We build drill rigs, small piling machines and crushers, and mount them on bought-in undercarriages that arrive late.
We want our own steel crawler track undercarriage: two driven tracks on one rigid frame, ready to take our machines.

1. Volume: 120 a year. Aim for a works cost under 15,000 euros each.
2. Payload: 6,000 kg travelling, 7,000 kg standing.
3. At most 2,750 mm long, 1,900 mm wide, 620 mm high and 1,700 kg.
4. Mean ground pressure at most 90 kPa, standing with full payload.
5. Our machines land on two flat steel seats that lie across the frame, 800 mm apart between centres. Each is at least 750 x 145 mm and at most 520 mm above ground. We weld or clamp to them.
6. At least 300 mm clear under the middle 700 mm between the tracks.
7. Climbs 30 degrees and turns on the spot with the travelling payload. Most travel is on easier ground.
8. Two speeds, chosen from the machine: at least 1.7 and 3.3 km/h.
9. The machine supplies each track with 55 L/min at 220 bar. Its hoses need G1/2 for two work lines, and G1/4 for case drain and speed pilot. There is no electric supply.
10. If the oil flow stops, the undercarriage holds itself on a 30 degree slope, with 7,000 kg on it. It must not outrun the oil downhill.
11. It works in mud, water and broken stone. A 30 mm stone caught between a track and its front wheel must pass without damage.
12. Track slack is corrected on site with hand tools, from outside. A track can be opened on site.
13. Anyone beside the machine can see which end is the front, even when the paint is worn.
14. We are steel fabricators with a machine shop. Our press brake takes 1,250 mm of length, and at that length 6 mm plate at most.

---

## What 8.5 tonnes on two tracks asks

I aim at 1,350 kg for the undercarriage itself, and allow 1,500 in the loads.

- Travelling: 7,500 kg, or 73.6 kN. A 30 degree slope asks 73.6 x 0.5 = 36.8 kN of pull. Rolling resistance of 8% adds 5 kN.
- Standing: 8,500 kg, or 83.4 kN.
- Turning on the spot at a friction of 0.6, with 1.6 m of track on the ground and 1.35 m between tracks: 0.6 x 73.6 x 1.6 / 4 / 1.35 = 13 kN per track.

## Choices that fix the layout

| Question | Chosen | Alternative | Why it loses |
|---|---|---|---|
| Shoe width | 350 mm | 280 mm | 83.4 kN / (2 x 1.602 x 0.28 m²) = 93 kPa, over the limit |
| Drive | fast piston motor and reducer in the sprocket | slow motor on the sprocket | its brake must hold 4,650 N m; on the fast shaft 87 N m is enough |
| Reduction | two planetary stages | one stage | with a 10-tooth sun, 53.7 to 1 needs a 537-tooth ring, 1.34 m across at module 2.5 |
| Chain tension | grease ram and preloaded spring | screw alone | it gives no way to a stone |
| Side beam | bent channel, open below | flat plates welded at eaves and ridge | three seams of 1.7 m, against one 0.7 m butt weld |

## Chain and footprint

Each chain has 36 segments of 145 mm pitch. Five bottom rollers, 328 mm apart, keep 1,602 mm of it flat. Standing pressure is 83.4 / (2 x 1.602 x 0.35) = 74 kPa.

The sprocket has 19 teeth, and every second gap takes a bushing. As 19 is odd, each gap works only every second turn, which spreads the wear. One turn moves the track 9.5 x 145 = 1,378 mm.

A headed master pin, tight only under its head and locked by a spring pin, opens the chain on site.

## From 153 N m to a 30 degree slope

A 43.7 mL motor at 220 bar gives 43.7 x 22 / 2π = 153 N m. The reducer multiplies by (1 + 83/17)(1 + 83/10) - 1 = 53.7, so 8,200 N m in theory. I count on 7,000 after losses. At the sprocket's 223 mm pin radius that is 31.3 kN per track, 62.7 kN together, against 42 kN for the slope.

At 55 L/min the motor turns at 1,259 rpm and the sprocket at 23.4, which is 1.9 km/h. Tipping the swash plate from 18 to 9.6 degrees cuts the motor to 22.7 mL and gives 3.7 km/h.

Both stages share one ring gear, which turns with hub and sprocket. The motor case is the fixed spindle, and the inner planets stand on posts milled from it. The chain pulls midway between the two angular contact bearings, about 16 kN on each at full pull, and 47 when a stone drives the idler to its stop with 94 kN. Twelve M14 screws on a 240 mm circle pass the reaction to the frame: 7,000 / 0.12 / 12 = 4.9 kN each. A stone at the idler's stop adds 94 / 12 = 7.8 kN. That friction holds both isn't shown until the screws' class and preload are fixed.

A spring clamps four wet discs: 5 kN x 8 faces x 0.056 m at a friction of 0.117 gives 260 N m, three times the 87 needed. Oil lifts the brake at 16 bar. A counterbalance valve meters the oil downhill.

## Tight chain, soft stop

A 63 mm ram pushes the idler forward. The spring, 35 mm wire and 175 mm across, is caged at 66 kN. That exceeds the 63 kN that both runs put on the idler under rated pull astern, but by only 5%. A 30 degree climb astern puts 42 kN there, so the idler stays put in normal reversing. A stone drives it back by up to 35 mm, where the force is 94 kN and the grease reaches 94,000 / 3,117 mm² = 30 MPa.

The grease valve sits behind a bolted cover on the outboard wall. The ram has 35 mm left for chain wear.

## A frame the brake can bend

The beam and its fork are 1,725 mm long together, so they are bent in two lengths from 6 mm plate and butt welded at x = 1,520. Guide bars bridge that weld. Diaphragms under the cross members keep the open section square in a turn.

The cross members are 8 mm boxes. Their flat bottoms lie 335 mm above the ground, and their tops rise from the beams to the seats at 472. With half the standing payload at mid-span, 34.3 kN x 1.35 m / 4 = 11.6 kN m on a modulus of 193 cm³ gives 60 MPa.

Chevrons cut through a plate on each fork point forward. They still read when the paint is gone.

## Pieces and processes

The cost aim decides two things. The frame is welded from plate and flat bar, with no patterns for long castings. And one collar and floating seal serves the 26 ends of rollers, idlers and carrier rollers where a shaft comes out.

| Pieces | Material | Process | What it asks of the shape |
|---|---|---|---|
| Beams, forks, cross tops | S355 | laser, brake | constant wall, open profiles |
| Bulkheads, diaphragms, saddles | S355 | laser; the 35 mm bulkheads flame cut and drilled | flat outlines |
| Links, shoes | 42CrMo4 | forged, machined, hardened | draft |
| Sprocket, idler, roller halves | 42CrMo4 | forged, turned, hardened | round blanks |
| Track pins; bushings | 42CrMo4; 16MnCr5 | turned, hardened, ground | plain cylinders |
| Hub, drive cover, motor end cover | ductile iron | cast, turned | machined joint faces |
| Spindle | 42CrMo4 | cast, turned, milled | posts reachable from the open end |
| Suns, planets | 16MnCr5 | turned, hobbed, case hardened | run-out for the hob |
| Ring gear | 42CrMo4 | turned from tempered tube, broached | one tooth form right through |
| Wheel bushes | phosphor bronze | turned, broached | straight oil grooves |

Rotating group, valve block, recoil springs, bearings, seals, brake discs, hoses and fasteners are bought.

## Hoses, assembly and service

Two DN12 and two DN6 hoses leave each motor box through the end plate. They follow the beam's inner wall to bulkhead fittings under the rear cross member.

1. Weld the side frames, join them with the cross members, and paint.
2. Screw each grease barrel to its bulkhead. Cage each spring on its rod, bolt on the idler and slide the unit into the fork. The idler later comes off with the spring still caged.
3. Lift the oil-filled rollers into their saddles from below, shim and bolt them.
4. Build each drive from the spindle outward and bolt it in; then fit sprockets, carrier rollers, hoses and covers.
5. Wrap the chains round, close them and pump in grease.

## Check against the brief

1. Cost: not costed, so 15,000 euros isn't shown; all parts and hours must be priced at 120 a year. Plate frame, common seal ends, shared ring gear and bought rotating group serve it.
2. Payload: cross members met at 60 MPa, or 120 if one carries all, against a yield of 355. The frame in a loaded turn is estimated at 225 MPa; the fatigue life of its welds is to be worked out, then tested.
3. Size: met, about 2,500 mm long with a worn chain, 1,700 wide, 555 high, against 2,750, 1,900 and 620. Mass is estimated at 1,495 kg, above my own aim of 1,350 but within the limit of 1,700; to be weighed.
4. Ground pressure: met, 74 kPa against 90.
5. Seats: met, 796 x 159 mm flat, 800 apart, 472 high; asked are 750 x 145 and at most 520.
6. Clearance: met, 335 mm over the middle 850, for 300 over 700.
7. Slope and turn: met on pull, 62.7 kN against 42, and 31 against 16 per track with rolling resistance. To climb, the ground must give a grip of tan 30° = 0.58.
8. Speeds: met, 1.9 and 3.7 km/h before leakage; 1.7 and 3.3 allow 11% of it.
9. Supply: met at the port plates, with no electrics.
10. Holding: met by calculation, 260 N m against 87. Downhill control is to be tested.
11. Stone: 35 mm of recoil for 30, and 204 MPa in the bulkhead at the stop; to be tested. Mud sealing is to be tested.
12. Slack and opening: met, by grease valve and master pin.
13. Front mark: met, by four 110 mm chevrons through 6 mm plate on each side.
14. Press brake: met, 1,235 mm of 6 mm plate, where 1,250 is possible; 8 mm plate is bent over 160 mm at most.

Weak spots, all still open:

- At full pressure with shocks the gear flanks see an estimated 1,505 and 1,780 MPa, against 1,500 for long life. That leaves roughly 200 hours. The 30 degree climb uses 67% of full pull and stays under 1,500. The hours at full pressure are still to be asked; if they exceed 200, the inner stage needs wider gears.
- At its stop the spring sees 780 MPa, about 1,100 with curvature. It must be hot coiled, ground, peened and preset, and we have no machines for grinding and presetting springs. So a spring maker must supply it finished, and his price belongs in the costing. His drawing and mass are still to be agreed, and the model that follows still has the spring as our own make.
- At the same 94 kN a tensioner bulkhead of 25 mm would see about 400 MPa if the beam's walls alone held it, and S355 of that thickness yields at 345. So it is 35 mm thick, which brings this to 400 x (25/35)² = 204 MPa. Its weld to the roof helps further. It is to be strain gauged.
- The drive's seat is bored before welding, with 0.3 mm of play, so weld distortion must be watched. If it takes up the play, the seat must be bored after welding.
- The motor box reaches 28 mm inboard of the shoes, and its belly there is only 91 mm above ground. Whether our sites' broken stone allows that is a question to settle before release.

design.py (build123d, millimetres) builds the pieces and their assembly, and ends with product, the parts list, where each made piece names the folder of its shop programs. Its other words: bodies: what moves as one, the first standing still; joins: how the copies of a body hold; joints: a tree, each at 0 in the pose drawn; stops: copies that meet at the end of a range; loops: pins that close a linkage; couples: gears, screws, belts and cables; followers: pushed along until they touch; springs: their two ends; cables: drawn only; order: each copy with the way it comes from, and how far; show: about six seconds of the product at work; carries: the load of its use; yearly: how many are made in a year; spec: the ratings, loads, sizes and flows of such a product; drives: what moves each axis; tools: tool points with their payload; tolerances: datums, sizes and fits that matter, by piece. Part 1 of 4:

FILE: design.py
"""Steel crawler undercarriage, 6-tonne class: two tracks with hydraulic travel drives on one welded frame."""

import math
from collections import namedtuple
from functools import cache

from build123d import *


def sin(degrees):
    return math.sin(math.radians(degrees))


def cos(degrees):
    return math.cos(math.radians(degrees))


def tan(degrees):
    return math.tan(math.radians(degrees))


def polar(radius, angle):
    return radius * cos(angle), radius * sin(angle)


def ring_of(circle, count, first=0):
    """Places evenly spaced on a circle of that diameter."""
    return [polar(circle / 2, first + 360 * k / count) for k in range(count)]


# A hole from its mouth; with a pitch it is tapped for the length "thread"; "flat" has no drill point; "fit" is reamed or bored.
Drilling = namedtuple("Drilling", "at along d depth pitch thread flat fit", defaults=(0, 0, False, False))
UP, DOWN, AHEAD, ASTERN, PORT, STARBOARD = (0, 0, 1), (0, 0, -1), (1, 0, 0), (-1, 0, 0), (0, 1, 0), (0, -1, 0)
UNDER = 0.03  # holes are reamed so much under the m6 pins that are pressed into them
EDGE_BREAK = 0.25  # on cut edges that a hand meets
COARSE = {5: 0.8, 6: 1, 8: 1.25, 10: 1.5, 12: 1.75, 14: 2, 16: 2}

# ---------------------------------------------------------------- layout
# In a track, "out" is measured outboard from its middle plane. Round pieces have their axis along z, pointing outboard.
RIGHT, LEFT = SIDES = -1, 1
GAUGE = 1350
AXLE_Z = 281  # sprockets, idlers and tensioners
IDLER_X = 1928
ROLLER_XS = [370 + 328 * k for k in range(5)]
CARRIER_X = 985
CROSS_XS = 590, 1390

# ---------------------------------------------------------------- track chain
# A segment runs from its pin at x = 0 to its bushing at x = PITCH, with the rail toward +z.
PITCH, SEGMENTS = 145, 36
RAIL, SHOE_FACE, PIN_Z = 36, 29, 50  # from the pin's axis to the rail, the shoe and the grouser tips
LINK_STEP, LINK_HALF, LINK_BOSS, LINK_REACH = 49.5, 17, 27.5, 115  # the offset plane, each half's thickness, end radius, length
LINK_DRAFT, LINK_STOCK, LINK_PLAY = 5, 2.5, 1
LINK_BEND = -10, 48  # what a joint allows, backward and round a wheel
PIN_BOSS_D, PIN_BOSS_H = 44, 5
PIN_D, PIN_LENGTH, PIN_PRESS = 24, 148, 0.06
PIN_CENTRE_D = 5  # centre holes in the pins' ends
MASTER, MASTER_HEAD_D, MASTER_HEAD_T = 27, 32, 4  # the joint at which the chain is closed, and its pin's head
MASTER_PRESS, MASTER_PLAY, MASTER_END, MASTER_LOCK = 0.02, 0.04, 80, (4, 32)  # tight only under the head; a spring pin locks its far end
LINK_FACE = LINK_STEP + LINK_HALF + PIN_BOSS_H
BUSHING_D, BUSHING_BORE, BUSHING_PRESS = 38, 24.3, 0.08
JOINT_SEAL_D, JOINT_SEAL_W, JOINT_SEAL_SQUEEZE = 36, 4, 0.5
WINDOW_W, WINDOW_H, WINDOW_R, NUT_SEAT = 24, 32, 2.5, -17
HOLLOW, HOLLOW_DEPTH, HOLLOW_DRAFT = [(28, -15, 12), (109, -15, 6), (109, 19, 10), (28, 19, 20)], 11, 7  # the oval hollow round both nut windows
SHOE_BOLTS = [(PITCH / 2 - 23, LINK_STEP + 2), (PITCH / 2 + 23, LINK_STEP - 2)]
SHOE_BOLT_HOLE = 12.5
SHOE_W, SHOE_T, SHOE_DRAFT = 350, 6, 4
GROUSER_XS, GROUSER_TIP, GROUSER_ROOT = (23, PITCH / 2, 134), 9, 16
NOTCH_Y, NOTCH_W, NOTCH_X, NOTCH_R = 51, 46, 15, 6.5  # the lip clears the link ends
SHOE_INSIDE = [(-15, -16.5), (-4, -22, 20), (5, -22, 10), (15, -SHOE_FACE, 6), (PITCH - 3, -SHOE_FACE)]
SHOE_BACK = -SHOE_FACE - SHOE_T
SHOE_PROFILE = [
    *SHOE_INSIDE,
    (GROUSER_XS[2] + GROUSER_TIP / 2, -PIN_Z, 2), (GROUSER_XS[2] - GROUSER_TIP / 2, -PIN_Z, 2), (GROUSER_XS[2] - GROUSER_ROOT / 2, SHOE_BACK, 3),
    (GROUSER_XS[1] + GROUSER_ROOT / 2, SHOE_BACK, 3), (GROUSER_XS[1] + GROUSER_TIP / 2, -PIN_Z, 2),
    (GROUSER_XS[1] - GROUSER_TIP / 2, -PIN_Z, 2), (GROUSER_XS[1] - GROUSER_ROOT / 2, SHOE_BACK, 3),
    (GROUSER_XS[0] + GROUSER_ROOT / 2, SHOE_BACK, 3), (GROUSER_XS[0] + GROUSER_TIP / 2, -PIN_Z, 2), (GROUSER_XS[0] - GROUSER_TIP / 2, -PIN_Z, 2),
    (GROUSER_XS[0] - GROUSER_ROOT / 2, -35.5, 4), (3, -28.5, 8), (-5, -28, 22), (-14.5, -22.5),
]
SHOE_HOLES = [Drilling((x, way * y, -SHOE_FACE), DOWN, SHOE_BOLT_HOLE, SHOE_T, flat=True) for x, y in SHOE_BOLTS for way in SIDES]
PIN_PROFILE = [(0, -PIN_LENGTH / 2), ((PIN_D + PIN_PRESS) / 2, -PIN_LENGTH / 2, -1.5), ((PIN_D + PIN_PRESS) / 2, PIN_LENGTH / 2, -1.5), (0, PIN_LENGTH / 2)]
MASTER_STEP, MASTER_TOP, MASTER_LOCK_Z = LINK_STEP + JOINT_SEAL_W + 1, LINK_FACE + MASTER_HEAD_T, -LINK_FACE - 2.5
MASTER_PROFILE = [(0, -MASTER_END), ((PIN_D - MASTER_PLAY) / 2, -MASTER_END, -1.5), ((PIN_D - MASTER_PLAY) / 2, MASTER_STEP - 1),
                  ((PIN_D + MASTER_PRESS) / 2, MASTER_STEP), ((PIN_D + MASTER_PRESS) / 2, LINK_FACE), (MASTER_HEAD_D / 2, LINK_FACE),
                  (MASTER_HEAD_D / 2, MASTER_TOP, -1), (0, MASTER_TOP)]
MASTER_HOLES = [Drilling((PIN_D / 2, 0, MASTER_LOCK_Z), ASTERN, MASTER_LOCK[0], PIN_D, flat=True)]
BUSHING_PROFILE = [(BUSHING_BORE / 2, -LINK_STEP, -0.6), ((BUSHING_D + BUSHING_PRESS) / 2, -LINK_STEP, -1),
                   ((BUSHING_D + BUSHING_PRESS) / 2, LINK_STEP, -1), (BUSHING_BORE / 2, LINK_STEP, -0.6)]

# ---------------------------------------------------------------- sprocket
TEETH = 19  # every second gap takes a bushing
LINK_ANGLE = 720 / TEETH
SPROCKET_R = PITCH / 2 / sin(LINK_ANGLE / 2)
TIP_R, TOOTH_W, SEAT_R, FLANK = 231, 38, BUSHING_D / 2 + 0.1, 32
DRUM_D, SPROCKET_PCD, DRIVE_BOLTS = 262, 305, 12
SPROCKET_TURN, BOLT_TURN = -82.2, 16.5  # the lowest bushing, from +x toward +z, and the first bolt from a tooth gap
WEB_IN, WEB_OUT, WEB_D = 5, 21, 352
SPROCKET_PROFILE = [(DRUM_D / 2 + 0.25, WEB_IN, -1), (WEB_D / 2, WEB_IN, 4), (WEB_D / 2 + 12, -TOOTH_W / 2), (TIP_R - 18, -TOOTH_W / 2),
                    (TIP_R, 5 - TOOTH_W / 2),
                    (TIP_R, TOOTH_W / 2 - 5), (TIP_R - 18, TOOTH_W / 2), (WEB_D / 2 + 2, TOOTH_W / 2), (WEB_D / 2, WEB_OUT), (DRUM_D / 2 + 0.25, WEB_OUT, -1)]

# ---------------------------------------------------------------- frame
PLATE, THICK, BEND_R = 8, 20, 12
BEAM_HALF, BEAM_FOOT, RIDGE_Z, ROOF = 110, 110, 381, 10
WALL, BEAM_R = 6, 20  # the thickest plate that the brake bends at this length
WALL_IN = BEAM_HALF - WALL
EAVES_Z = RIDGE_Z - BEAM_HALF * tan(ROOF)
BEAM_X, FORK_END = 285, 2010
FORK_X = 1520  # bent in two lengths and butt welded, as the brake is 1250 long
FORK_RISE_X, FORK_NOSE_Z = 1750, 165
SLOT_X, SLOT_HALF, SLOT_R = 1625, 69, 55  # the idler's opening, measured along the roof
COLLAR_X, COLLAR_END, COLLAR_HALF, COLLAR_R = 1552, 2000, 92, 80
ROLLER_HOLE = 18  # clear of the bolt: the saddles carry the machine
SADDLE_W, SADDLE_T, SADDLE_TOP, SADDLE_FOOT, SADDLE_PLAY = 110, 12, 52, -10, 0.3  # from the roller's axis
GREASE_X, GREASE_Z = 1094, 262
GREASE_COVER, GREASE_COVER_T = (196, 166, 66), 3
GREASE_WINDOW = 90, 90, 25
GREASE_BOLTS = [(-58, -60), (58, 60)]
CHEVRON_X, CHEVRON_Z, CHEVRON_PLATE, CHEVRON_T = 1660, 265, (345, 146, 22), 6
CHEVRON_TIPS, CHEVRON_BACK, CHEVRON_HALF, CHEVRON_W = [104 + 70 * k for k in range(4)], 48, 55, 24
BULKHEAD_T, BULKHEAD_FOOT = 35, 216
BOX_TOP, BOX_IN, BOX_R, GUARD_T = 385, -200, 184, 6  # the motor box
BOX_SLOPE, BOX_CHIN, BOX_COVE = 32, 4, 110
END_PLATE_X = BEAM_X - THICK
MOTOR_PLATE_OUT = -82
HOSE_WINDOW, TRIM_T, TRIM_LEG = (38, 134, 14), 2, 5
RIB_Z, RIB_LEG = 77, 88
LUG, LUG_REACH, MOTOR_COVER_T = 30, 22, 3
BRACKET_W, BRACKET_T, BRACKET_OUT, BRACKET_R = 96, 25, -76, 36
CROSS_TOP, CROSS_W, CROSS_FLAT, CROSS_FLARE, CROSS_FOOT = 472, 160, 400, 545, 320
CROSS_BOTTOM, CROSS_BOTTOM_W, CROSS_BOTTOM_FLARE, CROSS_BOTTOM_FOOT = 335, 180, 460, 290
CROSS_SPAN, CROSS_WEB_X, CROSS_WEB_END = GAUGE / 2 - BEAM_HALF, 60, 645
DIAPHRAGM_X, DIAPHRAGM_T, DIAPHRAGM_FOOT, DIAPHRAGM_HOLE = CROSS_XS[0] - CROSS_WEB_X, 12, 140, 110  # it keeps the beam square in a turn
CRADLE_X, CRADLE_T, CRADLE_TOP, CRADLE_R = CROSS_XS[1] + CROSS_WEB_X, 15, 344, 90  # the front diaphragm, open for the spring
KNEE_REACH, KNEE_TOE = 140, 15  # from the front diaphragm to the cross member
GUIDE_W, GUIDE_H, GUIDE_X, GUIDE_END, GUIDE_PLAY = 22, 16, CRADLE_X + CRADLE_T / 2, 2000, 1  # the bars bridge the fork's butt weld
PORT_PLATE, PORT_ROW, PORT_DROP, PORT_PITCH = (80, 180), 45, 93, 42  # on the beam's inner wall, under the rear cross member

# ---------------------------------------------------------------- bottom roller
ROLLER_R, ROLLER_FLANGE_R, ROLLER_WAIST_R, ROLLER_HALF = 50, 62, 38, 84  # the idler's rib passes the waist
ROLLER_Z = PIN_Z + RAIL + ROLLER_R
SHIM_D, SHIM_T = 78, 1  # as many shims as the welded beam asks: one at each end as drawn
ROLLER_END, ROLLER_COLLAR_D = WALL_IN - SHIM_T, 80
JOURNAL_D, JOURNAL_PLAY, END_PLAY, STUB_D, STUB_PRESS = 40, 0.08, 0.5, 34, 0.05
BUSH_D, BUSH_PRESS, BUSH_FLANGE_D, BUSH_FLANGE_T = 50, 0.06, 60, 4
BUSH_BORE = 40.1  # pressing closes it by 0.05, which leaves 0.13 on the journal
BUSH_GROOVES, BUSH_OIL_D = (43, 4, 0.5), 3  # two oil grooves: over both, wide, corner; and the hole from them to the seal
ROLLER_WELL_D, ROLLER_WELL_HALF = 60, 22  # 60 mL of oil between the bushes
FACE_SEAL_D, FACE_SEAL_W, FACE_SEAL_CORD, SEAL_GAP = 70, 10, 7, 1
SEAT_CONE, SEAL_RAMP, SEAL_SQUEEZE = 10, 15, 0.17  # a floating seal's rubber ring is wedged between its seat's cone and the iron ring's ramp
SEAT_LIP, SEAT_LIP_END, SEAT_WIDEST = 0.4, 1.8, 3  # the lip that keeps the rubber ring in, and depths from the lapped faces
BUSH_SEAT = FACE_SEAL_W + BUSH_FLANGE_T - SEAL_GAP / 2  # below the wheel's face
STUB_STEP = FACE_SEAL_W + SEAL_GAP / 2  # beyond it


def seal_seat(face, way, depth=FACE_SEAL_W - SEAL_GAP / 2, d=FACE_SEAL_D):
    """The corners of a floating seal's seat, from the mouth in that face to the floor; way: where it goes along z."""
    lapped, r = face - way * SEAL_GAP / 2, d / 2
    return [(r - SEAT_LIP, face, -0.5), (r - SEAT_LIP, lapped + way * SEAT_LIP_END), (r, lapped + way * SEAT_WIDEST),
            (r - (depth + SEAL_GAP / 2 - SEAT_WIDEST) * tan(SEAT_CONE), face + way * depth)]


ROLLER_SEAT, COLLAR_SEAT = seal_seat(ROLLER_HALF, -1, BUSH_SEAT), seal_seat(ROLLER_HALF + SEAL_GAP, 1)
ROLLER_PROFILE = [(ROLLER_WELL_D / 2, 0), (ROLLER_WAIST_R, 0, -2), (ROLLER_WAIST_R, 25, 4), (ROLLER_R, 30, 2), (ROLLER_R, 69, 2), (ROLLER_FLANGE_R, 73, 3),
                  (ROLLER_FLANGE_R, ROLLER_HALF, 3), *ROLLER_SEAT, (BUSH_D / 2, ROLLER_HALF - BUSH_SEAT, -1), (BUSH_D / 2, ROLLER_WELL_HALF),
                  (ROLLER_WELL_D / 2, ROLLER_WELL_HALF - 6)]
ROLLER_COLLAR_PROFILE = [(STUB_D / 2, ROLLER_HALF + STUB_STEP, -0.6), *reversed(COLLAR_SEAT), (ROLLER_COLLAR_D / 2, ROLLER_HALF + SEAL_GAP, -0.6),
                         (ROLLER_COLLAR_D / 2, ROLLER_END, -1), (STUB_D / 2, ROLLER_END, -0.5)]
STUB_RING = 3.7, 2.6, 31  # O-ring groove: from the shoulder, wide, root
ROLLER_SHAFT_HOLES = [Drilling((0, 0, way * ROLLER_END), (0, 0, -way), 16, 40, 2, 34.5) for way in SIDES]
OIL_WAY_END = 5
OIL_WAY = [Drilling((0, 0, ROLLER_END - 40), DOWN, 12, ROLLER_END - 40 - OIL_WAY_END, 1.5, 19),
           Drilling((JOURNAL_D / 2, 0, OIL_WAY_END), ASTERN, 5, JOURNAL_D, flat=True)]

# ---------------------------------------------------------------- idler and tensioner
IDLER_R, IDLER_RIB_R, IDLER_RIM, IDLER_RIB, IDLER_HALF, IDLER_WEB = 170, 188, 64, 27, 67, 7
IDLER_HOLE_D, IDLER_HOLE_PCD, IDLER_HOLES = 36, 228, 8
IDLER_SEAT = seal_seat(IDLER_HALF, -1, BUSH_SEAT)
IDLER_SIDE = [(IDLER_RIB_R, IDLER_RIB - 3, 3), (IDLER_R, IDLER_RIB + 1, 2), (IDLER_R, IDLER_RIM, -2), (IDLER_R - 13, IDLER_RIM, -0.5), (IDLER_R - 18, IDLER_WEB, 10),
              (45, IDLER_WEB, 12), (40, IDLER_HALF), *IDLER_SEAT, (BUSH_D / 2, IDLER_HALF - BUSH_SEAT, -1)]
IDLER_WELL_D, IDLER_WELL_HALF = 70, 12  # 70 mL of oil between the bushes and in the shaft
IDLER_SHIFT = IDLER_HALF - ROLLER_HALF  # it has the bottom rollers' collars and seals, moved by so much
BLOCK_IN, BLOCK_OUT, BLOCK_H, BLOCK_NOSE, BLOCK_REACH = IDLER_HALF + SEAL_GAP, WALL_IN - 1, 80, 44, 245
BLOCK_WINDOW, BLOCK_WINDOW_X = (150, 44, 11), -125
BLOCK_STEP, BLOCK_STEP_X = ROLLER_END + IDLER_SHIFT, -ROLLER_COLLAR_D / 2 - 2  # its nose is cut back to bear on the collar
BLOCK_MID, IDLER_PIN_OUT = (BLOCK_IN + BLOCK_OUT) / 2, (BLOCK_STEP + BLOCK_OUT) / 2
BLOCK_HEEL = BLOCK_REACH + BLOCK_WINDOW_X - BLOCK_WINDOW[0] / 2  # the yoke screws pass it from the windows, so the idler comes off the caged spring
YOKE_T, YOKE_H, YOKE_NECK = 40, 136, 66
YOKE_X = IDLER_X - BLOCK_REACH - YOKE_T
RECOIL, ADJUST, TAKE_UP = 35, 35, 35  # a new chain is taut with the ram half out; the rest takes up its wear
# The spring is hot coiled, ground at its ends, shot peened and preset: 66 kN as fitted and 94 at the stop; rated pull astern gives 63.
SPRING_D, SPRING_WIRE, SPRING_COILS, SPRING_FITTED, SPRING_FREE = 175, 35, 7, 387, 470
SEAT_T = 20
SEAT_X = YOKE_X - SPRING_FITTED - SEAT_T
RAM_D, ROD_D, RAM_LENGTH, CROSS_PIN_D, CROSS_PIN_Y, CROSS_PIN_L = 63, 50, 125, 12, 21, 120
ROD_PLAY = 0.4  # in the yoke, so that the rod can point at the barrel's ball seat
CROSS_PIN_Z = SEAT_T + SPRING_FITTED + YOKE_T / 2  # along the rod, from its shoulder
ROD_END = CROSS_PIN_Z + 24
BARREL_D, BARREL_L, BARREL_BORE, BARREL_BORE_L, BARREL_SPIGOT, BARREL_SPIGOT_L = 95, 160, 63.2, 128, 30, 30
BARREL_X = SEAT_X - ADJUST - BARREL_L
BALL_SEAT_D, BALL_SEAT_H, BALL_SEAT_R, BALL_CUP_H, BALL_CUP_MOUTH = 56, 19, 41, 12, 49  # the barrel rocks on a pair of DIN 6319 washers for M30
BULKHEAD_X = BARREL_X - BALL_SEAT_H - BULKHEAD_T
BARREL_BOLT_Y, BARREL_SHOULDER, BARREL_FLOAT, VALVE_Z = 36, (12, 55), 2, 18  # two shoulder screws, loose in the bulkhead, keep the valve at its window
WIPER, ROD_SEAL, GUIDE_RING = (71, 5, 3), (78, 10, 13), (66, 15, 28)  # grooves: diameter, width, from the mouth

# ---------------------------------------------------------------- carrier roller
CARRIER_R, CARRIER_HALF, CARRIER_Z = 42, 70, 426
CARRIER_SPAN = 30  # the bearings stand this far to each side
CARRIER_SHIFT = ROLLER_END + BRACKET_OUT  # its inboard end has the bottom rollers' collar and seal, moved outboard by so much
B6204, B6205, B71834 = (20, 47, 14), (25, 52, 15), (170, 215, 22)
SEAT_6205, SEAT_71834 = B6205[1] / 2 - 0.01, B71834[1] / 2 - 0.02  # radii of the housing seats, N7
SEAT_6204, REAR_BEARING_PLAY = B6204[1] / 2 + 0.01, 0.3  # G7: the motor's rear bearing floats
JOURNAL_6204, JOURNAL_6205, JOURNAL_71834 = B6204[0] / 2 + 0.005, B6205[0] / 2 + 0.005, B71834[0] / 2 + 0.01  # radii of the shaft seats, k5

# ---------------------------------------------------------------- travel drive
# A planetary stage: teeth and profile shift of sun and planets; where the planets stand, start and how wide they are; their needle bearing's bore, outside and width;
# how deep they are sunk for their pin's head
Stage = namedtuple("Stage", "sun sun_shift planet planet_shift orbit angles z width race bore cage sink", defaults=(0,))
MODULE, RING, RING_SHIFT, BACKLASH = 2.5, 83, -0.3, 0.12
INNER = Stage(17, 0.3, 33, -0.3, 62.5, (45, 135, 225, 315), 49, 44, 42, 50, 40)  # 1480 MPa on the sun's flanks at rated torque, 1780 with shocks
OUTER = Stage(10, 0.42, 36, -0.11, 58.25, (0, 120, 240), 115.5, 25, 30, 37, 20, 2.5)  # 1250 MPa, 1505 with shocks
RATIO = (1 + RING / INNER.sun) * (1 + RING / OUTER.sun) - 1  # 53.7
CASE_END, SPIGOT_D, FLANGE_OUT, FLANGE_D, FLANGE_PCD, CASE_FACE = -120, 200, -64, 268, 240, 47
MAIN_LAND, MAIN_SHOULDER_D, NUT_D, NUT_PITCH, NUT_T, NUT_R = 11, 184, 165, 2, 13, 99
LOCK_PCD, LOCK_HOLES, LOCK_PIN, LOCK_SCREW_R, LOCK_T = 182, 18, (6, 12), 73, 3  # the lock plate has two places on the spindle: a step every 10 degrees
MAIN_END = MAIN_LAND + B71834[2]
MAIN_SEAL_D, MAIN_SEAL_W, MAIN_SEAL_CORD = 244, 12, 9
MAIN_SEAL_Z = -MAIN_END - MAIN_SEAL_W
HUB_FACE, HUB_FLANGE_D, HUB_FLANGE_T = 51, 336, 20
HUB_PILOT_D, HUB_PILOT_H, HUB_PILOT_PLAY = 254, 3, 0.16  # it centres the ring gear, and one like it on the ring gear centres the cover
RING_END, COVER_FACE, COVER_PCD, RING_BORE = 143, 155, 238, 202
PLUG_PCD, PLUG_ANGLES = 170, (105, 15, -75)
POST_D, POST_ROOT, POST_PLAY, CROWN_BORE, CROWN_D = 35, 2, 0.03, 84, 161  # the posts are milled from a crown on the spindle
HOLDER_Z, HOLDER_T, HOLDER, THRUST_WASHER_T = 95, 6, (140, 140, 26), 1.8
CARRIER_PLATE_Z, CARRIER_PLATE_T, CARRIER_PLATE_D, PLANET_PIN_FOOT, PLANET_PIN_HEAD = 102, 12, 170, 28, 44
SUN_SPLINE_D, SUN_WASHER = 45, (27, 52, 2)  # the inner sun's teeth are stepped down in the carrier, which rests on the step
THRUST_PLATE_D, THRUST_PLATE_T, THRUST_PLATE_Z, GEAR_PLAY = 140, 3, 141.5, 0.4  # it takes the carrier's and the sun shaft's thrust the other way
SUN_BORE, QUILL_D, QUILL_HEX, QUILL_PLAY, QUILL_END, QUILL_GRIP = 17.7, 17.5, 15, 0.12, 24, 20
CHAMBER_D, CHAMBER_END = 108, 10
BRAKE_D, BRAKE_LAND_D, BRAKE_STEP_D, BRAKE_FLOOR, BRAKE_LEDGE, BRAKE_STEP = 126, 138, 152, -74, -89.5, -98  # it lifts at 16 bar
DISCS, DISC_T, SEPARATOR_T, DISC_LUGS, BRAKE_LIFT = 4, 1.6, 1.2, 6, 1.2  # 260 N m, three times what a 30 degree slope asks
BRAKE_PACK = BRAKE_FLOOR - DISCS * DISC_T - (DISCS + 1) * SEPARATOR_T  # lifted, the last plate still ends 1.9 inside its keyways
BRAKE_BORE, BRAKE_SPRING = 98, (104, 150, 2.5)
END_COVER_IN, END_COVER_OUT, END_COVER_D, END_COVER_PCD = -112, -142, 196, 172
PISTONS, PISTON_D, PISTON_PCD, PISTON_L, PISTON_BALL, SWASH = 9, 17, 66, 54, 13, 18  # 43.7 mL a turn
CYLINDER_D, CYLINDER_FOOT, CYLINDER_TOP, CYLINDER_FLOOR, PISTON_CROWN = 92, -107, -50, -98, 16
SWASH_Z, SWASH_D, SWASH_BORE = -16, 94, 39
SLIPPER_H, SLIPPER_SOLE, SLIPPER_POCKET, SLIPPER_FLANGE, SLIPPER_WAIST, OIL_FILM = 14, 20, 14.5, 22, 15, 0.02  # the pocket's oil bears 97% of the piston's thrust
BALL_Z = SWASH_Z - SLIPPER_H / cos(SWASH)  # the plane of the pistons' balls meets the axis here, and so does their side force
RETAINER_D, RETAINER_HOLE, RETAINER_BACK, RETAINER_FACE = 92, 19, 4.5, 7  # ahead of the balls
BALL_GUIDE_R, BALL_GUIDE_BACK, BALL_GUIDE_FRONT, BALL_GUIDE_TRAVEL = 21, -4, 13, 1.5
SPLINE_MODULE, SPLINE, SPLINE_START, SHAFT_D = 1.25, 23, -42, 25
NECK_D, NECK_SPLINE = 36, 14  # the cylinder block's spline is centred on BALL_Z, so nothing tips the block off the valve plate
VALVE_PLATE_D, VALVE_PLATE_PILOT, KIDNEY_PORT = 86, 3, 12  # the rear bearing stands proud of the end cover and centres the plate
KIDNEY_W, KIDNEY_ARC, KIDNEY_LAND, LAND_H = 7, 140, 2, 0.5  # only these lands seal, so the oil on them can't lift the block
PIVOT_D, PIVOT_STEM, PIVOT_X, PIVOT_Y = 16, 10, 18, 31  # the pistons' thrust passes at x = 13, and so holds the swash plate in the first speed
SHIFT_X, SHIFT_D, SHIFT_ANGLE = -41, 20, 8.4  # the shift piston tips it back to 9.6 degrees, 22.7 mL a turn
SHIFT_DOME, SHIFT_CONE = 25, 20  # its nose is a ball face, on which the tipping plate rolls
VALVE = 100, 140, 48
VALVE_BOLTS = [(x, y) for x in (-34, 20) for y in (-48, 48)]
PORT_OUT = END_COVER_OUT - VALVE[2] / 2
G12, G14 = (20.955, 1.814), (13.157, 1.337)  # ISO 228 pipe threads
PORTS = [(19, G12), (-19, G12), (54, G14), (-54, G14)]  # work lines A and B, case drain, speed pilot


# ================================================================ sketches and features
def path(corners, closed=True):
    """Lines and arcs (start, end, point on the arc or None) through corners (x, y); a third number rounds the corner, or chamfers it if negative."""
    cuts = []
    for k, (x, y, *size) in enumerate(corners):
        here = Vector(x, y)
        if not size or not size[0] or not closed and k in (0, len(corners) - 1):
            cuts.append((here, here, None))
            continue
        back, on = ((Vector(*corners[j % len(corners)][:2]) - here).normalized() for j in (k - 1, k + 1))
        half = math.acos(back.dot(on)) / 2
        leg = size[0] / math.tan(half) if size[0] > 0 else -size[0]
        crown = here + (back + on).normalized() * size[0] * (1 / math.sin(half) - 1) if size[0] > 0 else None
        cuts.append((here + back * leg, here + on * leg, crown))
    steps = []
    for k, cut in enumerate(cuts):
        steps.append(cut)
        if closed or k < len(cuts) - 1:
            steps.append((cut[1], cuts[(k + 1) % len(cuts)][0], None))
    return [step for step in steps if (step[0] - step[1]).length > 1e-6]


def sketch_of(steps, plane=Plane.XY):
    with BuildSketch() as sketch:
        with BuildLine():
            add([Edge.make_line(a, b) if crown is None else Edge.make_three_point_arc(a, crown, b) for a, b, crown in steps])
        make_face()
    face = sketch.sketch.face()
    return plane * (face if face.normal_at().Z > 0 else -face)


def outline(corners, plane=Plane.XY):
    return sketch_of(path(corners), plane)


def mirrored(half):
    """A whole outline from its half at +x."""
    return [*half, *((-x, *rest) for x, *rest in reversed(half) if x)]


def both_ends(half):
    """A whole turned profile from its half at +z."""
    return [*half, *((r, -z, *rest) for r, z, *rest in reversed(half) if z)]


def rounded_box(width, height, radius, x=0, y=0):
    return [(x + a * width / 2, y + b * height / 2, radius) for a, b in ((-1, -1), (1, -1), (1, 1), (-1, 1))]


def tube(bore, outside, start, end, edge=0):
    return [(bore / 2, start, -edge if bore else 0), (outside / 2, start, -edge), (outside / 2, end, -edge), (bore / 2, end, -edge if bore else 0)]


def spin(profile, mode=Mode.ADD):
    revolve(outline(profile, Plane.XZ), axis=Axis.Z, mode=mode)


def groove(inner, outer, start, end):
    spin(tube(inner, outer, start, end), Mode.SUBTRACT)


def o_ring_groove(bore, middle):
    """For a 2.5 mm cord that seals in that bore."""
    return bore - 4, bore + 1, middle - 1.7, middle + 1.7


def tap_drill(hole):
    return round(hole.d - hole.pitch + 0.01, 1)


def drill(holes):
    for hole in holes:
        r = (tap_drill(hole) if hole.pitch and hole.thread < hole.depth else hole.d) / 2
        wall = [(hole.d / 2, 0), (hole.d / 2, hole.thread), (r, hole.thread)] if r < hole.d / 2 else [(r, 0)]
        place = Plane(hole.at, z_dir=hole.along)
        tool = [(0, -0.001), (hole.d / 2, -0.001), *wall[1:], (r, hole.depth), (0, hole.depth + (0 if hole.flat else r / tan(59)))]
        revolve(outline(tool, Plane(hole.at, place.x_dir, -place.y_dir)), axis=Axis(hole.at, hole.along), mode=Mode.SUBTRACT)


def through(places, top, d, depth, tapped=False, fit=False):
    """Holes down through a plate or flange."""
    return [Drilling((x, y, top), DOWN, d, depth, COARSE[d] if tapped else 0, depth if tapped else 0, True, fit) for x, y in places]


def turned(profile, grooves=(), holes=()):
    with BuildPart() as piece:
        spin(profile)
        for sizes in grooves:
            groove(*sizes)
        drill(holes)
    return piece.part


def plate(corners, thickness, windows=(), holes=(), brushed=False):
    with BuildPart() as piece:
        extrude(outline(corners), thickness)
        for window in windows:
            extrude(outline(window), thickness, mode=Mode.SUBTRACT)
        drill(holes)
        if brushed:
            break_edges(piece, thickness)
    return piece.part


def break_edges(piece, thickness):
    """Chamfers the cut edges on both sides of the plate that is being built."""
    def is_square(edge):
        a, b = (face.normal_at(edge @ 0.5) for face in piece.faces() if any(edge.is_same(other) for other in face.edges()))
        return abs(a.dot(b)) < 0.01

    chamfer([edge for edge in piece.edges() if abs(edge.length - thickness) > 0.01 and is_square(edge)], EDGE_BREAK)


def involute(teeth, shift, inner, outer, backlash, module=MODULE):
    """The outline of a spur gear between two radii, with a tooth on +x; 20 degrees pressure angle."""
    pitch_r = module * teeth / 2
    base = pitch_r * cos(20)

    def half_tooth(r):
        pressure = math.acos(min(base / r, 1))
        thick = module * (math.pi / 2 + 2 * shift * tan(20)) - backlash
        return math.degrees(thick / 2 / pitch_r + tan(20) - math.radians(20) - math.tan(pressure) + pressure)

    start = max(inner, base)
    radii = [start + (outer - start) * f for f in ((0, 0.12, 0.35, 0.65, 1) if teeth < 20 else (0, 0.45, 1))]
    steps = []
    for k in range(teeth):
        middle = 360 * k / teeth
        rise, fall = ([Vector(polar(r, middle + way * half_tooth(r))) for r in radii[::-way]] for way in (-1, 1))
        root = [Vector(polar(inner, middle + angle)) for angle in (-half_tooth(start), half_tooth(start), 360 / teeth - half_tooth(start), 180 / teeth)]
        steps += [(root[0], rise[0], None), *zip(rise[::2], rise[2::2], rise[1::2]), (rise[-1], fall[0], Vector(polar(outer, middle))),
                  *zip(fall[::2], fall[2::2], fall[1::2]), (fall[-1], root[1], None), tuple(root[1:])]
    return [step for step in steps if (step[0] - step[1]).length > 1e-6]


def tip_d(teeth, shift, module=MODULE):
    return module * (teeth + 2 + 2 * shift)


def cut_teeth(teeth, shift, start, end, module=MODULE):
    """Hobs the blank that is being built."""
    tip = tip_d(teeth, shift, module) / 2
    gear = sketch_of(involute(teeth, shift, tip - 2.25 * module, tip + 0.1, BACKLASH, module))
    gaps = Face(Wire.make_circle(tip + 1), [gear.outer_wire()])
    extrude(Plane.XY.offset(start) * gaps, end - start, dir=UP, mode=Mode.SUBTRACT)


def hexagon(across_flats):
    return ring_of(across_flats / cos(30), 6)


# ================================================================ track
def link_half(start, way):
    """One half of the forging at its parting, with the round end at x = start and the body toward way."""
    top, foot = RAIL + LINK_STOCK, -SHOE_FACE - LINK_STOCK
    corners = [(-LINK_BOSS, -LINK_BOSS, LINK_BOSS - 0.5), (17, -LINK_BOSS, 8), (27, foot, 8), (LINK_REACH, foot, 6), (LINK_REACH, top, 6), (2, top, 12),
               (-LINK_BOSS, 15, 26)]
    return [(start + way * x, z, r) for x, z, r in corners]


@cache
def link_forging(hand):
    """The link as forged, with y = hand x its distance from the chain's middle."""
    parting = Plane.XZ.offset(-hand * LINK_STEP)
    with BuildPart() as forging:
        for start, way in ((0, 1), (PITCH, -1)):
            face = outline(link_half(start, way), parting)
            extrude(face if way * hand < 0 else -face, LINK_HALF, taper=LINK_DRAFT)
        with BuildSketch(Plane((0, hand * (LINK_STEP + LINK_HALF), 0), AHEAD, (0, hand, 0))):
            Circle(PIN_BOSS_D / 2)
        extrude(amount=PIN_BOSS_H, taper=20)
        hollow = outline(HOLLOW, Plane.XZ.offset(-hand * (LINK_STEP + LINK_HALF)))
        extrude(hollow if hand > 0 else -hollow, HOLLOW_DEPTH, taper=HOLLOW_DRAFT, mode=Mode.SUBTRACT)
    return forging.part


def link_holes(hand):
    inner, step = hand * (LINK_STEP - LINK_HALF), hand * (LINK_STEP + LINK_PLAY)
    return [Drilling((PITCH, inner, 0), (0, hand, 0), BUSHING_D, LINK_HALF, flat=True, fit=True),
            Drilling((0, step, 0), (0, hand, 0), PIN_D, LINK_HALF + PIN_BOSS_H - LINK_PLAY, flat=True, fit=True),
            Drilling((0, step, 0), (0, hand, 0), JOINT_SEAL_D, JOINT_SEAL_W - LINK_PLAY, flat=True),
            *(Drilling((x, hand * y, -SHOE_FACE), UP, SHOE_BOLT_HOLE, SHOE_FACE + NUT_SEAT, flat=True) for x, y in SHOE_BOLTS)]


def link(hand):
    with BuildPart() as piece:
        add(link_forging(hand))
        with Locations((PITCH / 2, hand * LINK_STEP, (RAIL - SHOE_FACE) / 2)):  # rail and shoe face
            Box(2 * PITCH, 60, RAIL + SHOE_FACE, mode=Mode.INTERSECT)
        with Locations((-0.5, hand * LINK_STEP, 0)):  # side play for the next link's narrow end
            Box(2 * (PITCH - LINK_REACH), 2 * LINK_PLAY, 100, mode=Mode.SUBTRACT)
        for x, _ in SHOE_BOLTS:  # nut windows
            extrude(outline(rounded_box(WINDOW_W, WINDOW_H, WINDOW_R, x, NUT_SEAT + WINDOW_H / 2), Plane.XZ), 100, both=True, mode=Mode.SUBTRACT)
        drill(link_holes(hand))
    return piece.part


def make_left_link():
    return link(LEFT)


def make_right_link():
    return link(RIGHT)


@cache
def shoe_forging():
    top = SHOE_INSIDE[0][1]
    with BuildPart() as forging:
        extrude(outline(SHOE_PROFILE, Plane.XZ), SHOE_W / 2 + 5, both=True)
        ends = mirrored([(SHOE_W / 2 - (PIN_Z + top + 1) * tan(SHOE_DRAFT), -PIN_Z - 1), (SHOE_W / 2 + tan(SHOE_DRAFT), top + 1)])
        extrude(outline(ends, Plane.YZ), 2 * PITCH, both=True, mode=Mode.INTERSECT)
    return forging.part


def make_shoe():
    with BuildPart() as shoe:
        add(shoe_forging())
        for way in SIDES:
            extrude(outline(rounded_box(60, NOTCH_W, NOTCH_R, NOTCH_X - 30, way * NOTCH_Y)), -PIN_Z, mode=Mode.SUBTRACT)
        drill(SHOE_HOLES)
    return shoe.part


def centred_pin(profile, holes=()):
    with BuildPart() as pin:
        spin(profile)
        for (_, end), way in ((profile[0], 1), (profile[-1], -1)):
            spin([(0, end), (PIN_CENTRE_D / 2, end), (0, end + way * PIN_CENTRE_D / 2 / tan(30))], Mode.SUBTRACT)
        drill(holes)
    return pin.part


def make_track_pin():
    return centred_pin(PIN_PROFILE)


def make_master_pin():
    return centred_pin(MASTER_PROFILE, MASTER_HOLES)


def make_track_bushing():
    return turned(BUSHING_PROFILE)


SPROCKET_HOLES = through(ring_of(SPROCKET_PCD, DRIVE_BOLTS, BOLT_TURN), WEB_OUT, 15, WEB_OUT - WEB_IN)


def tooth_gap(angle):
    """One gap of the sprocket, open beyond the tips: corners of the flanks, rounded to the bushing's seat."""
    apex, mouth = SPROCKET_R - SEAT_R / sin(FLANK), TIP_R + 8
    corners = [(mouth, -(mouth - apex) * tan(FLANK), 0), (apex, 0, SEAT_R), (mouth, (mouth - apex) * tan(FLANK), 0)]
    return [(x * cos(angle) - y * sin(angle), x * sin(angle) + y * cos(angle), r) for x, y, r in corners]


def make_sprocket():
    with BuildPart() as sprocket:
        spin(SPROCKET_PROFILE)
        extrude([outline(tooth_gap(360 * k / TEETH)) for k in range(TEETH)], TOOTH_W, both=True, mode=Mode.SUBTRACT)
        drill(SPROCKET_HOLES)
    return sprocket.part


# ================================================================ frame
def beam_line(inset):
    """The beam's section at a depth under its outside, as corners (y, z) from one foot over the roof to the other."""
    half, ridge = BEAM_HALF - inset, RIDGE_Z - inset / cos(ROOF)
    radius = BEAM_R - inset
    return mirrored([(half, BEAM_FOOT), (half, ridge - half * tan(ROOF), radius), (0, ridge, radius)])


def beam_section(x):
    return outline([*beam_line(0), *reversed(beam_line(WALL))], Plane.YZ.offset(x))


def roof_plane(way):
    """One slope of the roof: x as in the product, y down the slope from the ridge."""
    return Plane((0, 0, RIDGE_Z), AHEAD, (0, sin(ROOF), way * cos(ROOF)) if way > 0 else (0, sin(ROOF), -cos(ROOF)))


def roller_holes(start, end):
    return [Drilling((x, BEAM_HALF, ROLLER_Z), STARBOARD, ROLLER_HOLE, 2 * BEAM_HALF, flat=True) for x in ROLLER_XS if start < x < end]


def grease_cover_holes(side):
    return [Drilling((GREASE_X + x, side * BEAM_HALF, GREASE_Z + z), (0, -side, 0), 11, WALL, flat=True) for x, z in GREASE_BOLTS]


GREASE_OPENING = rounded_box(*GREASE_WINDOW, GREASE_X - 12, AXLE_Z - 8)


def beam(side):
    with BuildPart() as piece:
        extrude(beam_section(BEAM_X), FORK_X - BEAM_X)
        extrude(outline(GREASE_OPENING, Plane.XZ), BEAM_HALF, dir=(0, side, 0), mode=Mode.SUBTRACT)
        drill(roller_holes(BEAM_X, FORK_X) + grease_cover_holes(side))
    return piece.part


def make_right_beam():
    return beam(RIGHT)


def make_left_beam():
    return beam(LEFT)


SLOT_HALF_OUTLINE = [(SLOT_X, -10), (SLOT_X, SLOT_HALF, SLOT_R), (FORK_END + 10, SLOT_HALF), (FORK_END + 10, -10)]


def cut_roof(corners):
    """Cuts square through both slopes."""
    for way in SIDES:
        extrude(outline(corners, roof_plane(way)), 20, both=True, mode=Mode.SUBTRACT)


def make_fork():
    with BuildPart() as fork:
        extrude(beam_section(FORK_X), FORK_END - FORK_X)
        extrude(outline([(FORK_RISE_X, BEAM_FOOT), (FORK_END, BEAM_FOOT), (FORK_END, FORK_NOSE_Z)], Plane.XZ), BEAM_HALF, both=True, mode=Mode.SUBTRACT)
        cut_roof(SLOT_HALF_OUTLINE)
        break_edges(fork, WALL)
        drill(roller_holes(FORK_X, FORK_END))
    return fork.part


def make_fork_collar():
    def line(rise):
        edge = (COLLAR_HALF * cos(ROOF) + rise * sin(ROOF), RIDGE_Z - COLLAR_HALF * sin(ROOF) + rise * cos(ROOF))
        return mirrored([edge, (0, RIDGE_Z + rise / cos(ROOF), BEAM_R + rise)])

    with BuildPart() as collar:
        extrude(outline([*line(0), *reversed(line(PLATE))], Plane.YZ.offset(COLLAR_X)), COLLAR_END - COLLAR_X)
        cut_roof(SLOT_HALF_OUTLINE)
        cut_roof([(COLLAR_X, 5), (COLLAR_X, COLLAR_HALF, COLLAR_R), (COLLAR_X + 100, COLLAR_HALF), (COLLAR_X + 100, COLLAR_HALF + 9),
                  (COLLAR_X - 9, COLLAR_HALF + 9), (COLLAR_X - 9, 5)])
        break_edges(collar, PLATE)
    return collar.part


CHEVRON_OUTLINE = rounded_box(*CHEVRON_PLATE, CHEVRON_PLATE[0] / 2)
CHEVRONS = [[(tip, 0, 2), (tip - CHEVRON_BACK, CHEVRON_HALF, 2), (tip - CHEVRON_BACK - CHEVRON_W, CHEVRON_HALF, 2), (tip - CHEVRON_W, 0, 2),
             (tip - CHEVRON_BACK - CHEVRON_W, -CHEVRON_HALF, 2), (tip - CHEVRON_BACK, -CHEVRON_HALF, 2)] for tip in CHEVRON_TIPS]


def make_chevron_plate():
    return plate(CHEVRON_OUTLINE, CHEVRON_T, CHEVRONS, brushed=True)


GREASE_COVER_HOLES = through(GREASE_BOLTS, GREASE_COVER_T, 11, GREASE_COVER_T)


def make_grease_cover():
    return plate(rounded_box(*GREASE_COVER), GREASE_COVER_T, holes=GREASE_COVER_HOLES)


def make_guide_bar():
    with BuildPart() as bar:
        Box(GUIDE_END - GUIDE_X, GUIDE_W, GUIDE_H)
    return bar.part


def beam_inside(foot):
    """The inside of the beam down to that height, about the tensioner's axis."""
    return [(y, (foot if z == BEAM_FOOT else z) - AXLE_Z, *r) for y, z, *r in beam_line(WALL)]


BULKHEAD_OUTLINE = beam_inside(BULKHEAD_FOOT)
BARREL_BOLTS = [(0, way * BARREL_BOLT_Y) for way in SIDES]
BULKHEAD_HOLES = [*through([(0, 0)], BULKHEAD_T, BARREL_SPIGOT + BARREL_FLOAT / 2, BULKHEAD_T),
                  *through(BARREL_BOLTS, BULKHEAD_T, BARREL_SHOULDER[0] + BARREL_FLOAT, BULKHEAD_T)]


def make_bulkhead():
    return plate(BULKHEAD_OUTLINE, BULKHEAD_T, holes=BULKHEAD_HOLES)


DIAPHRAGM_OUTLINE = beam_inside(DIAPHRAGM_FOOT)
DIAPHRAGM_HOLES = through([(0, -40)], DIAPHRAGM_T, DIAPHRAGM_HOLE, DIAPHRAGM_T)
CRADLE_OUTLINE = mirrored([(WALL_IN, DIAPHRAGM_FOOT - AXLE_Z), (WALL_IN, CRADLE_TOP - AXLE_Z), (CRADLE_R, CRADLE_TOP - AXLE_Z), (CRADLE_R, -CRADLE_R, CRADLE_R - 1)])
KNEE_OUTLINE = [(0, 0, -10), (0, DIAPHRAGM_FOOT - CROSS_BOTTOM), (KNEE_TOE, DIAPHRAGM_FOOT - CROSS_BOTTOM), (KNEE_REACH, -KNEE_TOE), (KNEE_REACH, 0)]
SADDLE_OUTLINE = mirrored([(ROLLER_COLLAR_D / 2 + SADDLE_PLAY, ROLLER_COLLAR_D / 2, ROLLER_COLLAR_D / 2), (ROLLER_COLLAR_D / 2 + SADDLE_PLAY, SADDLE_FOOT, -4),
                           (SADDLE_W / 2, SADDLE_FOOT), (SADDLE_W / 2, SADDLE_TOP, 35)])


def make_rear_diaphragm():
    return plate(DIAPHRAGM_OUTLINE, DIAPHRAGM_T, holes=DIAPHRAGM_HOLES)


def make_front_diaphragm():
    return plate(CRADLE_OUTLINE, CRADLE_T)


def make_cross_knee():
    return plate(KNEE_OUTLINE, PLATE)


def make_roller_saddle():
    return plate(SADDLE_OUTLINE, SADDLE_T)


SHIM_HOLES = through([(0, 0)], SHIM_T, ROLLER_HOLE, SHIM_T)


def make_roller_shim():
    return turned(tube(0, SHIM_D, 0, SHIM_T), holes=SHIM_HOLES)


END_PLATE_OUTLINE = [(BOX_IN, BEAM_FOOT, 3), (BEAM_HALF, BEAM_FOOT, 3), (BEAM_HALF, BOX_TOP, -16), (BOX_IN, BOX_TOP, 3)]
END_PLATE_WINDOW = rounded_box(*HOSE_WINDOW, PORT_OUT, AXLE_Z)


def make_end_plate():
    return plate(END_PLATE_OUTLINE, THICK, [END_PLATE_WINDOW], brushed=True)


def box_line(rise, end=END_PLATE_X):
    """The inside of the motor guard, or a line so far outside it, about the axle: from the chin round the motor to the top."""
    r, top = BOX_R + rise, BOX_TOP - AXLE_Z - GUARD_T + rise
    chin, brow = Vector(polar(r, BOX_CHIN - 90)), Vector(polar(r, 90 - BOX_SLOPE))
    start = (end, chin.Y + (end - chin.X) * tan(BOX_CHIN))
    cove = (brow.X + (brow.Y - top) / tan(BOX_SLOPE), top, BOX_COVE - rise)
    return [(Vector(start), chin, None), (chin, brow, Vector(-r, 0)), *path([(brow.X, brow.Y), cove, (end, top)], closed=False)]


def box_outline(rise, end=END_PLATE_X):
    steps = box_line(rise, end)
    return [*steps, (steps[-1][1], steps[0][0], None)]


GUARD_W = MOTOR_PLATE_OUT - BOX_IN


def make_motor_guard():
    with BuildPart() as guard:
        extrude(sketch_of(box_outline(GUARD_T)), GUARD_W)
        extrude(sketch_of(box_outline(0, END_PLATE_X + 1)), GUARD_W, mode=Mode.SUBTRACT)
        break_edges(guard, GUARD_T)
    return guard.part


FLANGE_BOLTS = ring_of(FLANGE_PCD, DRIVE_BOLTS, 15)
MOTOR_PLATE_HOLES = through([(0, 0)], THICK, SPIGOT_D, THICK, fit=True) + through(FLANGE_BOLTS, THICK, 15, THICK)


def make_motor_plate():
    with BuildPart() as piece:
        extrude(sketch_of(box_outline(0)), THICK)
        drill(MOTOR_PLATE_HOLES)
    return piece.part


RIB_OUTLINE = [(0, 0, -10), (RIB_LEG, 0), (RIB_LEG, 12), (12, RIB_LEG), (0, RIB_LEG)]


def make_motor_rib():
    return plate(RIB_OUTLINE, PLATE)


LUG_OUTLINE = [(-LUG_REACH, -LUG / 2), (LUG / 2, -LUG / 2, LUG / 2 - 1), (LUG / 2, LUG / 2, LUG / 2 - 1), (-LUG_REACH, LUG / 2)]
LUG_HOLES = through([(0, 0)], THICK, 10, THICK, tapped=True)
LUGS = [((225, BOX_TOP - AXLE_Z - GUARD_T - LUG_REACH), -90), ((END_PLATE_X - LUG_REACH, -125), 180),  # place and turn
        (polar(math.sqrt(BOX_R ** 2 - (LUG / 2) ** 2) - LUG_REACH, 205), 25)]
MOTOR_COVER_HOLES = through([at for at, _ in LUGS], MOTOR_COVER_T, 11, MOTOR_COVER_T)


def make_cover_lug():
    return plate(LUG_OUTLINE, THICK, holes=LUG_HOLES)


def make_motor_cover():
    with BuildPart() as cover:
        extrude(sketch_of(box_outline(GUARD_T - 1, BEAM_X)), MOTOR_COVER_T)
        drill(MOTOR_COVER_HOLES)
        break_edges(cover, MOTOR_COVER_T)
    return cover.part

BRACKET_FOOT = RIDGE_Z + (BRACKET_OUT - BRACKET_T / 2) * tan(ROOF) - CARRIER_Z  # at mid thickness, from the roller's axis
BRACKET_OUTLINE = mirrored([(BRACKET_W / 2, BRACKET_FOOT - 5), (BRACKET_W / 2, BRACKET_FOOT + 18, 20), (BRACKET_R - 3, BRACKET_R, BRACKET_R - 6)])
BRACKET_HOLES = [*through([(0, 0)], BRACKET_T / 2, STUB_D, BRACKET_T, fit=True), Drilling((0, BRACKET_R, 0), STARBOARD, 10, 22, 1.5, 22, True)]


def make_carrier_bracket():
    with BuildPart() as bracket:
        extrude(outline(BRACKET_OUTLINE), BRACKET_T / 2, both=True)
        split(bisect_by=Plane((0, BRACKET_FOOT, 0), z_dir=(0, cos(ROOF), -sin(ROOF))))  # it stands on the roof
        drill(BRACKET_HOLES)
    return bracket.part


RAMP = math.degrees(math.atan2(CROSS_TOP - PLATE - RIDGE_Z + 0.3, GAUGE / 2 - CROSS_FLAT))
RAMP_LENGTH, RAMP_FLARE = (GAUGE / 2 - CROSS_FLAT) / cos(RAMP), (CROSS_FLARE - CROSS_FLAT) / cos(RAMP)


def make_cross_top():
    def line(rise):
        knee = (CROSS_FLAT + rise * tan(RAMP / 2), CROSS_TOP - PLATE + rise, BEND_R + rise)
        return mirrored([(GAUGE / 2 + rise * sin(RAMP), CROSS_TOP - PLATE - RAMP_LENGTH * sin(RAMP) + rise * cos(RAMP)), knee])

    with BuildPart() as top:
        extrude(outline([*line(0), *reversed(line(PLATE))], Plane.YZ), CROSS_W / 2, both=True)
        for way in SIDES:  # the flared feet
            ramp = Plane((0, way * CROSS_FLAT, CROSS_TOP - PLATE), (way, 0, 0), (0, way * sin(RAMP), cos(RAMP)))
            extrude(outline(mirrored([(CROSS_W / 2, RAMP_FLARE), (CROSS_FOOT / 2, RAMP_LENGTH - 15), (CROSS_FOOT / 2, RAMP_LENGTH)]), ramp), PLATE)
        break_edges(top, PLATE)
    return top.part


CROSS_WEB_OUTLINE = mirrored([(CROSS_SPAN, CROSS_BOTTOM + PLATE), (CROSS_SPAN, EAVES_Z, BEAM_R),
                              (CROSS_WEB_END, RIDGE_Z - (GAUGE / 2 - CROSS_WEB_END) * tan(ROOF)),
                              (CROSS_WEB_END, CROSS_TOP - PLATE - (CROSS_WEB_END - CROSS_FLAT) * tan(RAMP)), (CROSS_FLAT, CROSS_TOP - PLATE, BEND_R)])
CROSS_BOTTOM_OUTLINE = mirrored(both_ends([(CROSS_BOTTOM_FOOT / 2, CROSS_SPAN), (CROSS_BOTTOM_FOOT / 2, CROSS_SPAN - 15),
                                           (CROSS_BOTTOM_W / 2, CROSS_BOTTOM_FLARE, 60)]))
CROSS_VENTS = through([(0, way * 100) for way in SIDES], PLATE, 12, PLATE)


def make_cross_web():
    return plate(CROSS_WEB_OUTLINE, PLATE)


def make_cross_bottom():
    return plate(CROSS_BOTTOM_OUTLINE, PLATE, holes=CROSS_VENTS, brushed=True)


PORT_PLATE_OUTLINE = [(0, 0), (0, -PORT_PLATE[1]), (PORT_PLATE[0], -PORT_PLATE[1], 20), (PORT_PLATE[0], 0)]
BULKHEADS = [(PORT_ROW, k * PORT_PITCH - PORT_DROP) for k in (0.5, -0.5, 1.5, -1.5)]  # in the order of PORTS
PORT_PLATE_HOLES = [Drilling((x, y, PLATE), DOWN, round(thread[0]) + 1, PLATE, flat=True) for (x, y), (_, thread) in zip(BULKHEADS, PORTS)]


def make_port_plate():
    return plate(PORT_PLATE_OUTLINE, PLATE, holes=PORT_PLATE_HOLES)


# ================================================================ rollers, idler and tensioner
def make_roller_half():
    return turned(ROLLER_PROFILE)


def axle_profile(wheel_half, end):
    """A fixed shaft, from the corners of its end over the collar's seat to the journal."""
    step = wheel_half + STUB_STEP
    return both_ends([*end, ((STUB_D + STUB_PRESS) / 2, step), ((JOURNAL_D - JOURNAL_PLAY) / 2, step, -1)])


def axle_grooves(wheel_half):
    middle, width, root = wheel_half + STUB_STEP + STUB_RING[0], *STUB_RING[1:]
    return [(root, JOURNAL_D, way * middle - width / 2, way * middle + width / 2) for way in SIDES]


IDLER_END = BLOCK_OUT - 1
ROLLER_SHAFT_PROFILE = axle_profile(ROLLER_HALF, [(0, ROLLER_END), ((STUB_D + STUB_PRESS) / 2, ROLLER_END, -1)])
IDLER_SHAFT_PROFILE = axle_profile(IDLER_HALF, [(0, IDLER_END), (STUB_D / 2 - 0.02, IDLER_END, -1), (STUB_D / 2 - 0.02, BLOCK_STEP),
                                                ((STUB_D + STUB_PRESS) / 2, BLOCK_STEP - 1)])
IDLER_PLUG_SINK = 12  # the oil plug lies behind the pin
IDLER_PLUG_SEAT = IDLER_END - IDLER_PLUG_SINK
IDLER_OIL_WAY = [Drilling((0, 0, IDLER_END), DOWN, 13, IDLER_PLUG_SINK, flat=True),
                 Drilling((0, 0, IDLER_PLUG_SEAT), DOWN, 12, IDLER_PLUG_SEAT - OIL_WAY_END, 1.5, 16),
                 OIL_WAY[1]._replace(at=(0, JOURNAL_D / 2, OIL_WAY_END), along=STARBOARD)]  # across the load
IDLER_PIN_HOLES = [Drilling((0, STUB_D / 2, way * IDLER_PIN_OUT), STARBOARD, 6, STUB_D + 1, flat=True, fit=True) for way in SIDES]


def make_roller_shaft():
    return turned(ROLLER_SHAFT_PROFILE, axle_grooves(ROLLER_HALF), ROLLER_SHAFT_HOLES + OIL_WAY)


def make_idler_shaft():
    return turned(IDLER_SHAFT_PROFILE, axle_grooves(IDLER_HALF), IDLER_OIL_WAY + IDLER_PIN_HOLES)


def bush_profile(wheel_half, start):
    """Side load goes from the wheel into the flange, and by the nose, which reaches through the seal, into the collar."""
    seat, nose = wheel_half - BUSH_SEAT, wheel_half + STUB_STEP - END_PLAY / 2
    return [(BUSH_BORE / 2, start, -0.5), ((BUSH_D + BUSH_PRESS) / 2, start, -1), ((BUSH_D + BUSH_PRESS) / 2, seat), (BUSH_FLANGE_D / 2, seat, -0.3),
            (BUSH_FLANGE_D / 2, seat + BUSH_FLANGE_T, -0.5), (BUSH_D / 2, seat + BUSH_FLANGE_T, 0.5), (BUSH_D / 2, nose, -0.5), (BUSH_BORE / 2, nose, -0.5)]


def bush_holes(wheel_half):
    return [Drilling((way * BUSH_D / 2, 0, wheel_half), (-way, 0, 0), BUSH_OIL_D, (BUSH_D - JOURNAL_D) / 2, flat=True) for way in SIDES]


def bush(wheel_half, start):
    with BuildPart() as piece:
        spin(bush_profile(wheel_half, start))
        extrude(outline(rounded_box(*BUSH_GROOVES)), wheel_half + STUB_STEP, mode=Mode.SUBTRACT)
        drill(bush_holes(wheel_half))
    return piece.part


def make_roller_bush():
    return bush(ROLLER_HALF, ROLLER_WELL_HALF)


def make_idler_bush():
    return bush(IDLER_HALF, IDLER_WELL_HALF)


def make_roller_collar():
    return turned(ROLLER_COLLAR_PROFILE)


IDLER_PROFILE = both_ends(IDLER_SIDE)
IDLER_WELL = BUSH_D - 1, IDLER_WELL_D, -IDLER_WELL_HALF, IDLER_WELL_HALF


def idler_windows():
    """The holes in the web are forged, with draft to both sides."""
    window = turned(both_ends([(0, IDLER_WEB + 1), (IDLER_HOLE_D / 2 + 1, IDLER_WEB + 1), (IDLER_HOLE_D / 2, 0)]))
    return [Pos(x, y) * window for x, y in ring_of(IDLER_HOLE_PCD, IDLER_HOLES)]


def make_idler():
    with BuildPart() as idler:
        spin(IDLER_PROFILE)
        groove(*IDLER_WELL)
        add(idler_windows(), mode=Mode.SUBTRACT)
    return idler.part


BLOCK_OUTLINE = [(-BLOCK_REACH, -BLOCK_H / 2), (BLOCK_NOSE, -BLOCK_H / 2, -10), (BLOCK_NOSE, BLOCK_H / 2, -10), (-BLOCK_REACH, BLOCK_H / 2)]
BLOCK_OPENING = rounded_box(*BLOCK_WINDOW, BLOCK_WINDOW_X)
BLOCK_BORES = [Drilling((0, 0, BLOCK_STEP), UP, STUB_D, BLOCK_OUT - BLOCK_STEP, flat=True, fit=True)]
BLOCK_HOLES = [Drilling((-BLOCK_REACH, 0, BLOCK_MID), AHEAD, 15.5, BLOCK_HEEL, flat=True),
               *(Drilling((0, way * BLOCK_H / 2, IDLER_PIN_OUT), (0, -way, 0), 6 - UNDER, BLOCK_H / 2, flat=True, fit=True) for way in SIDES)]
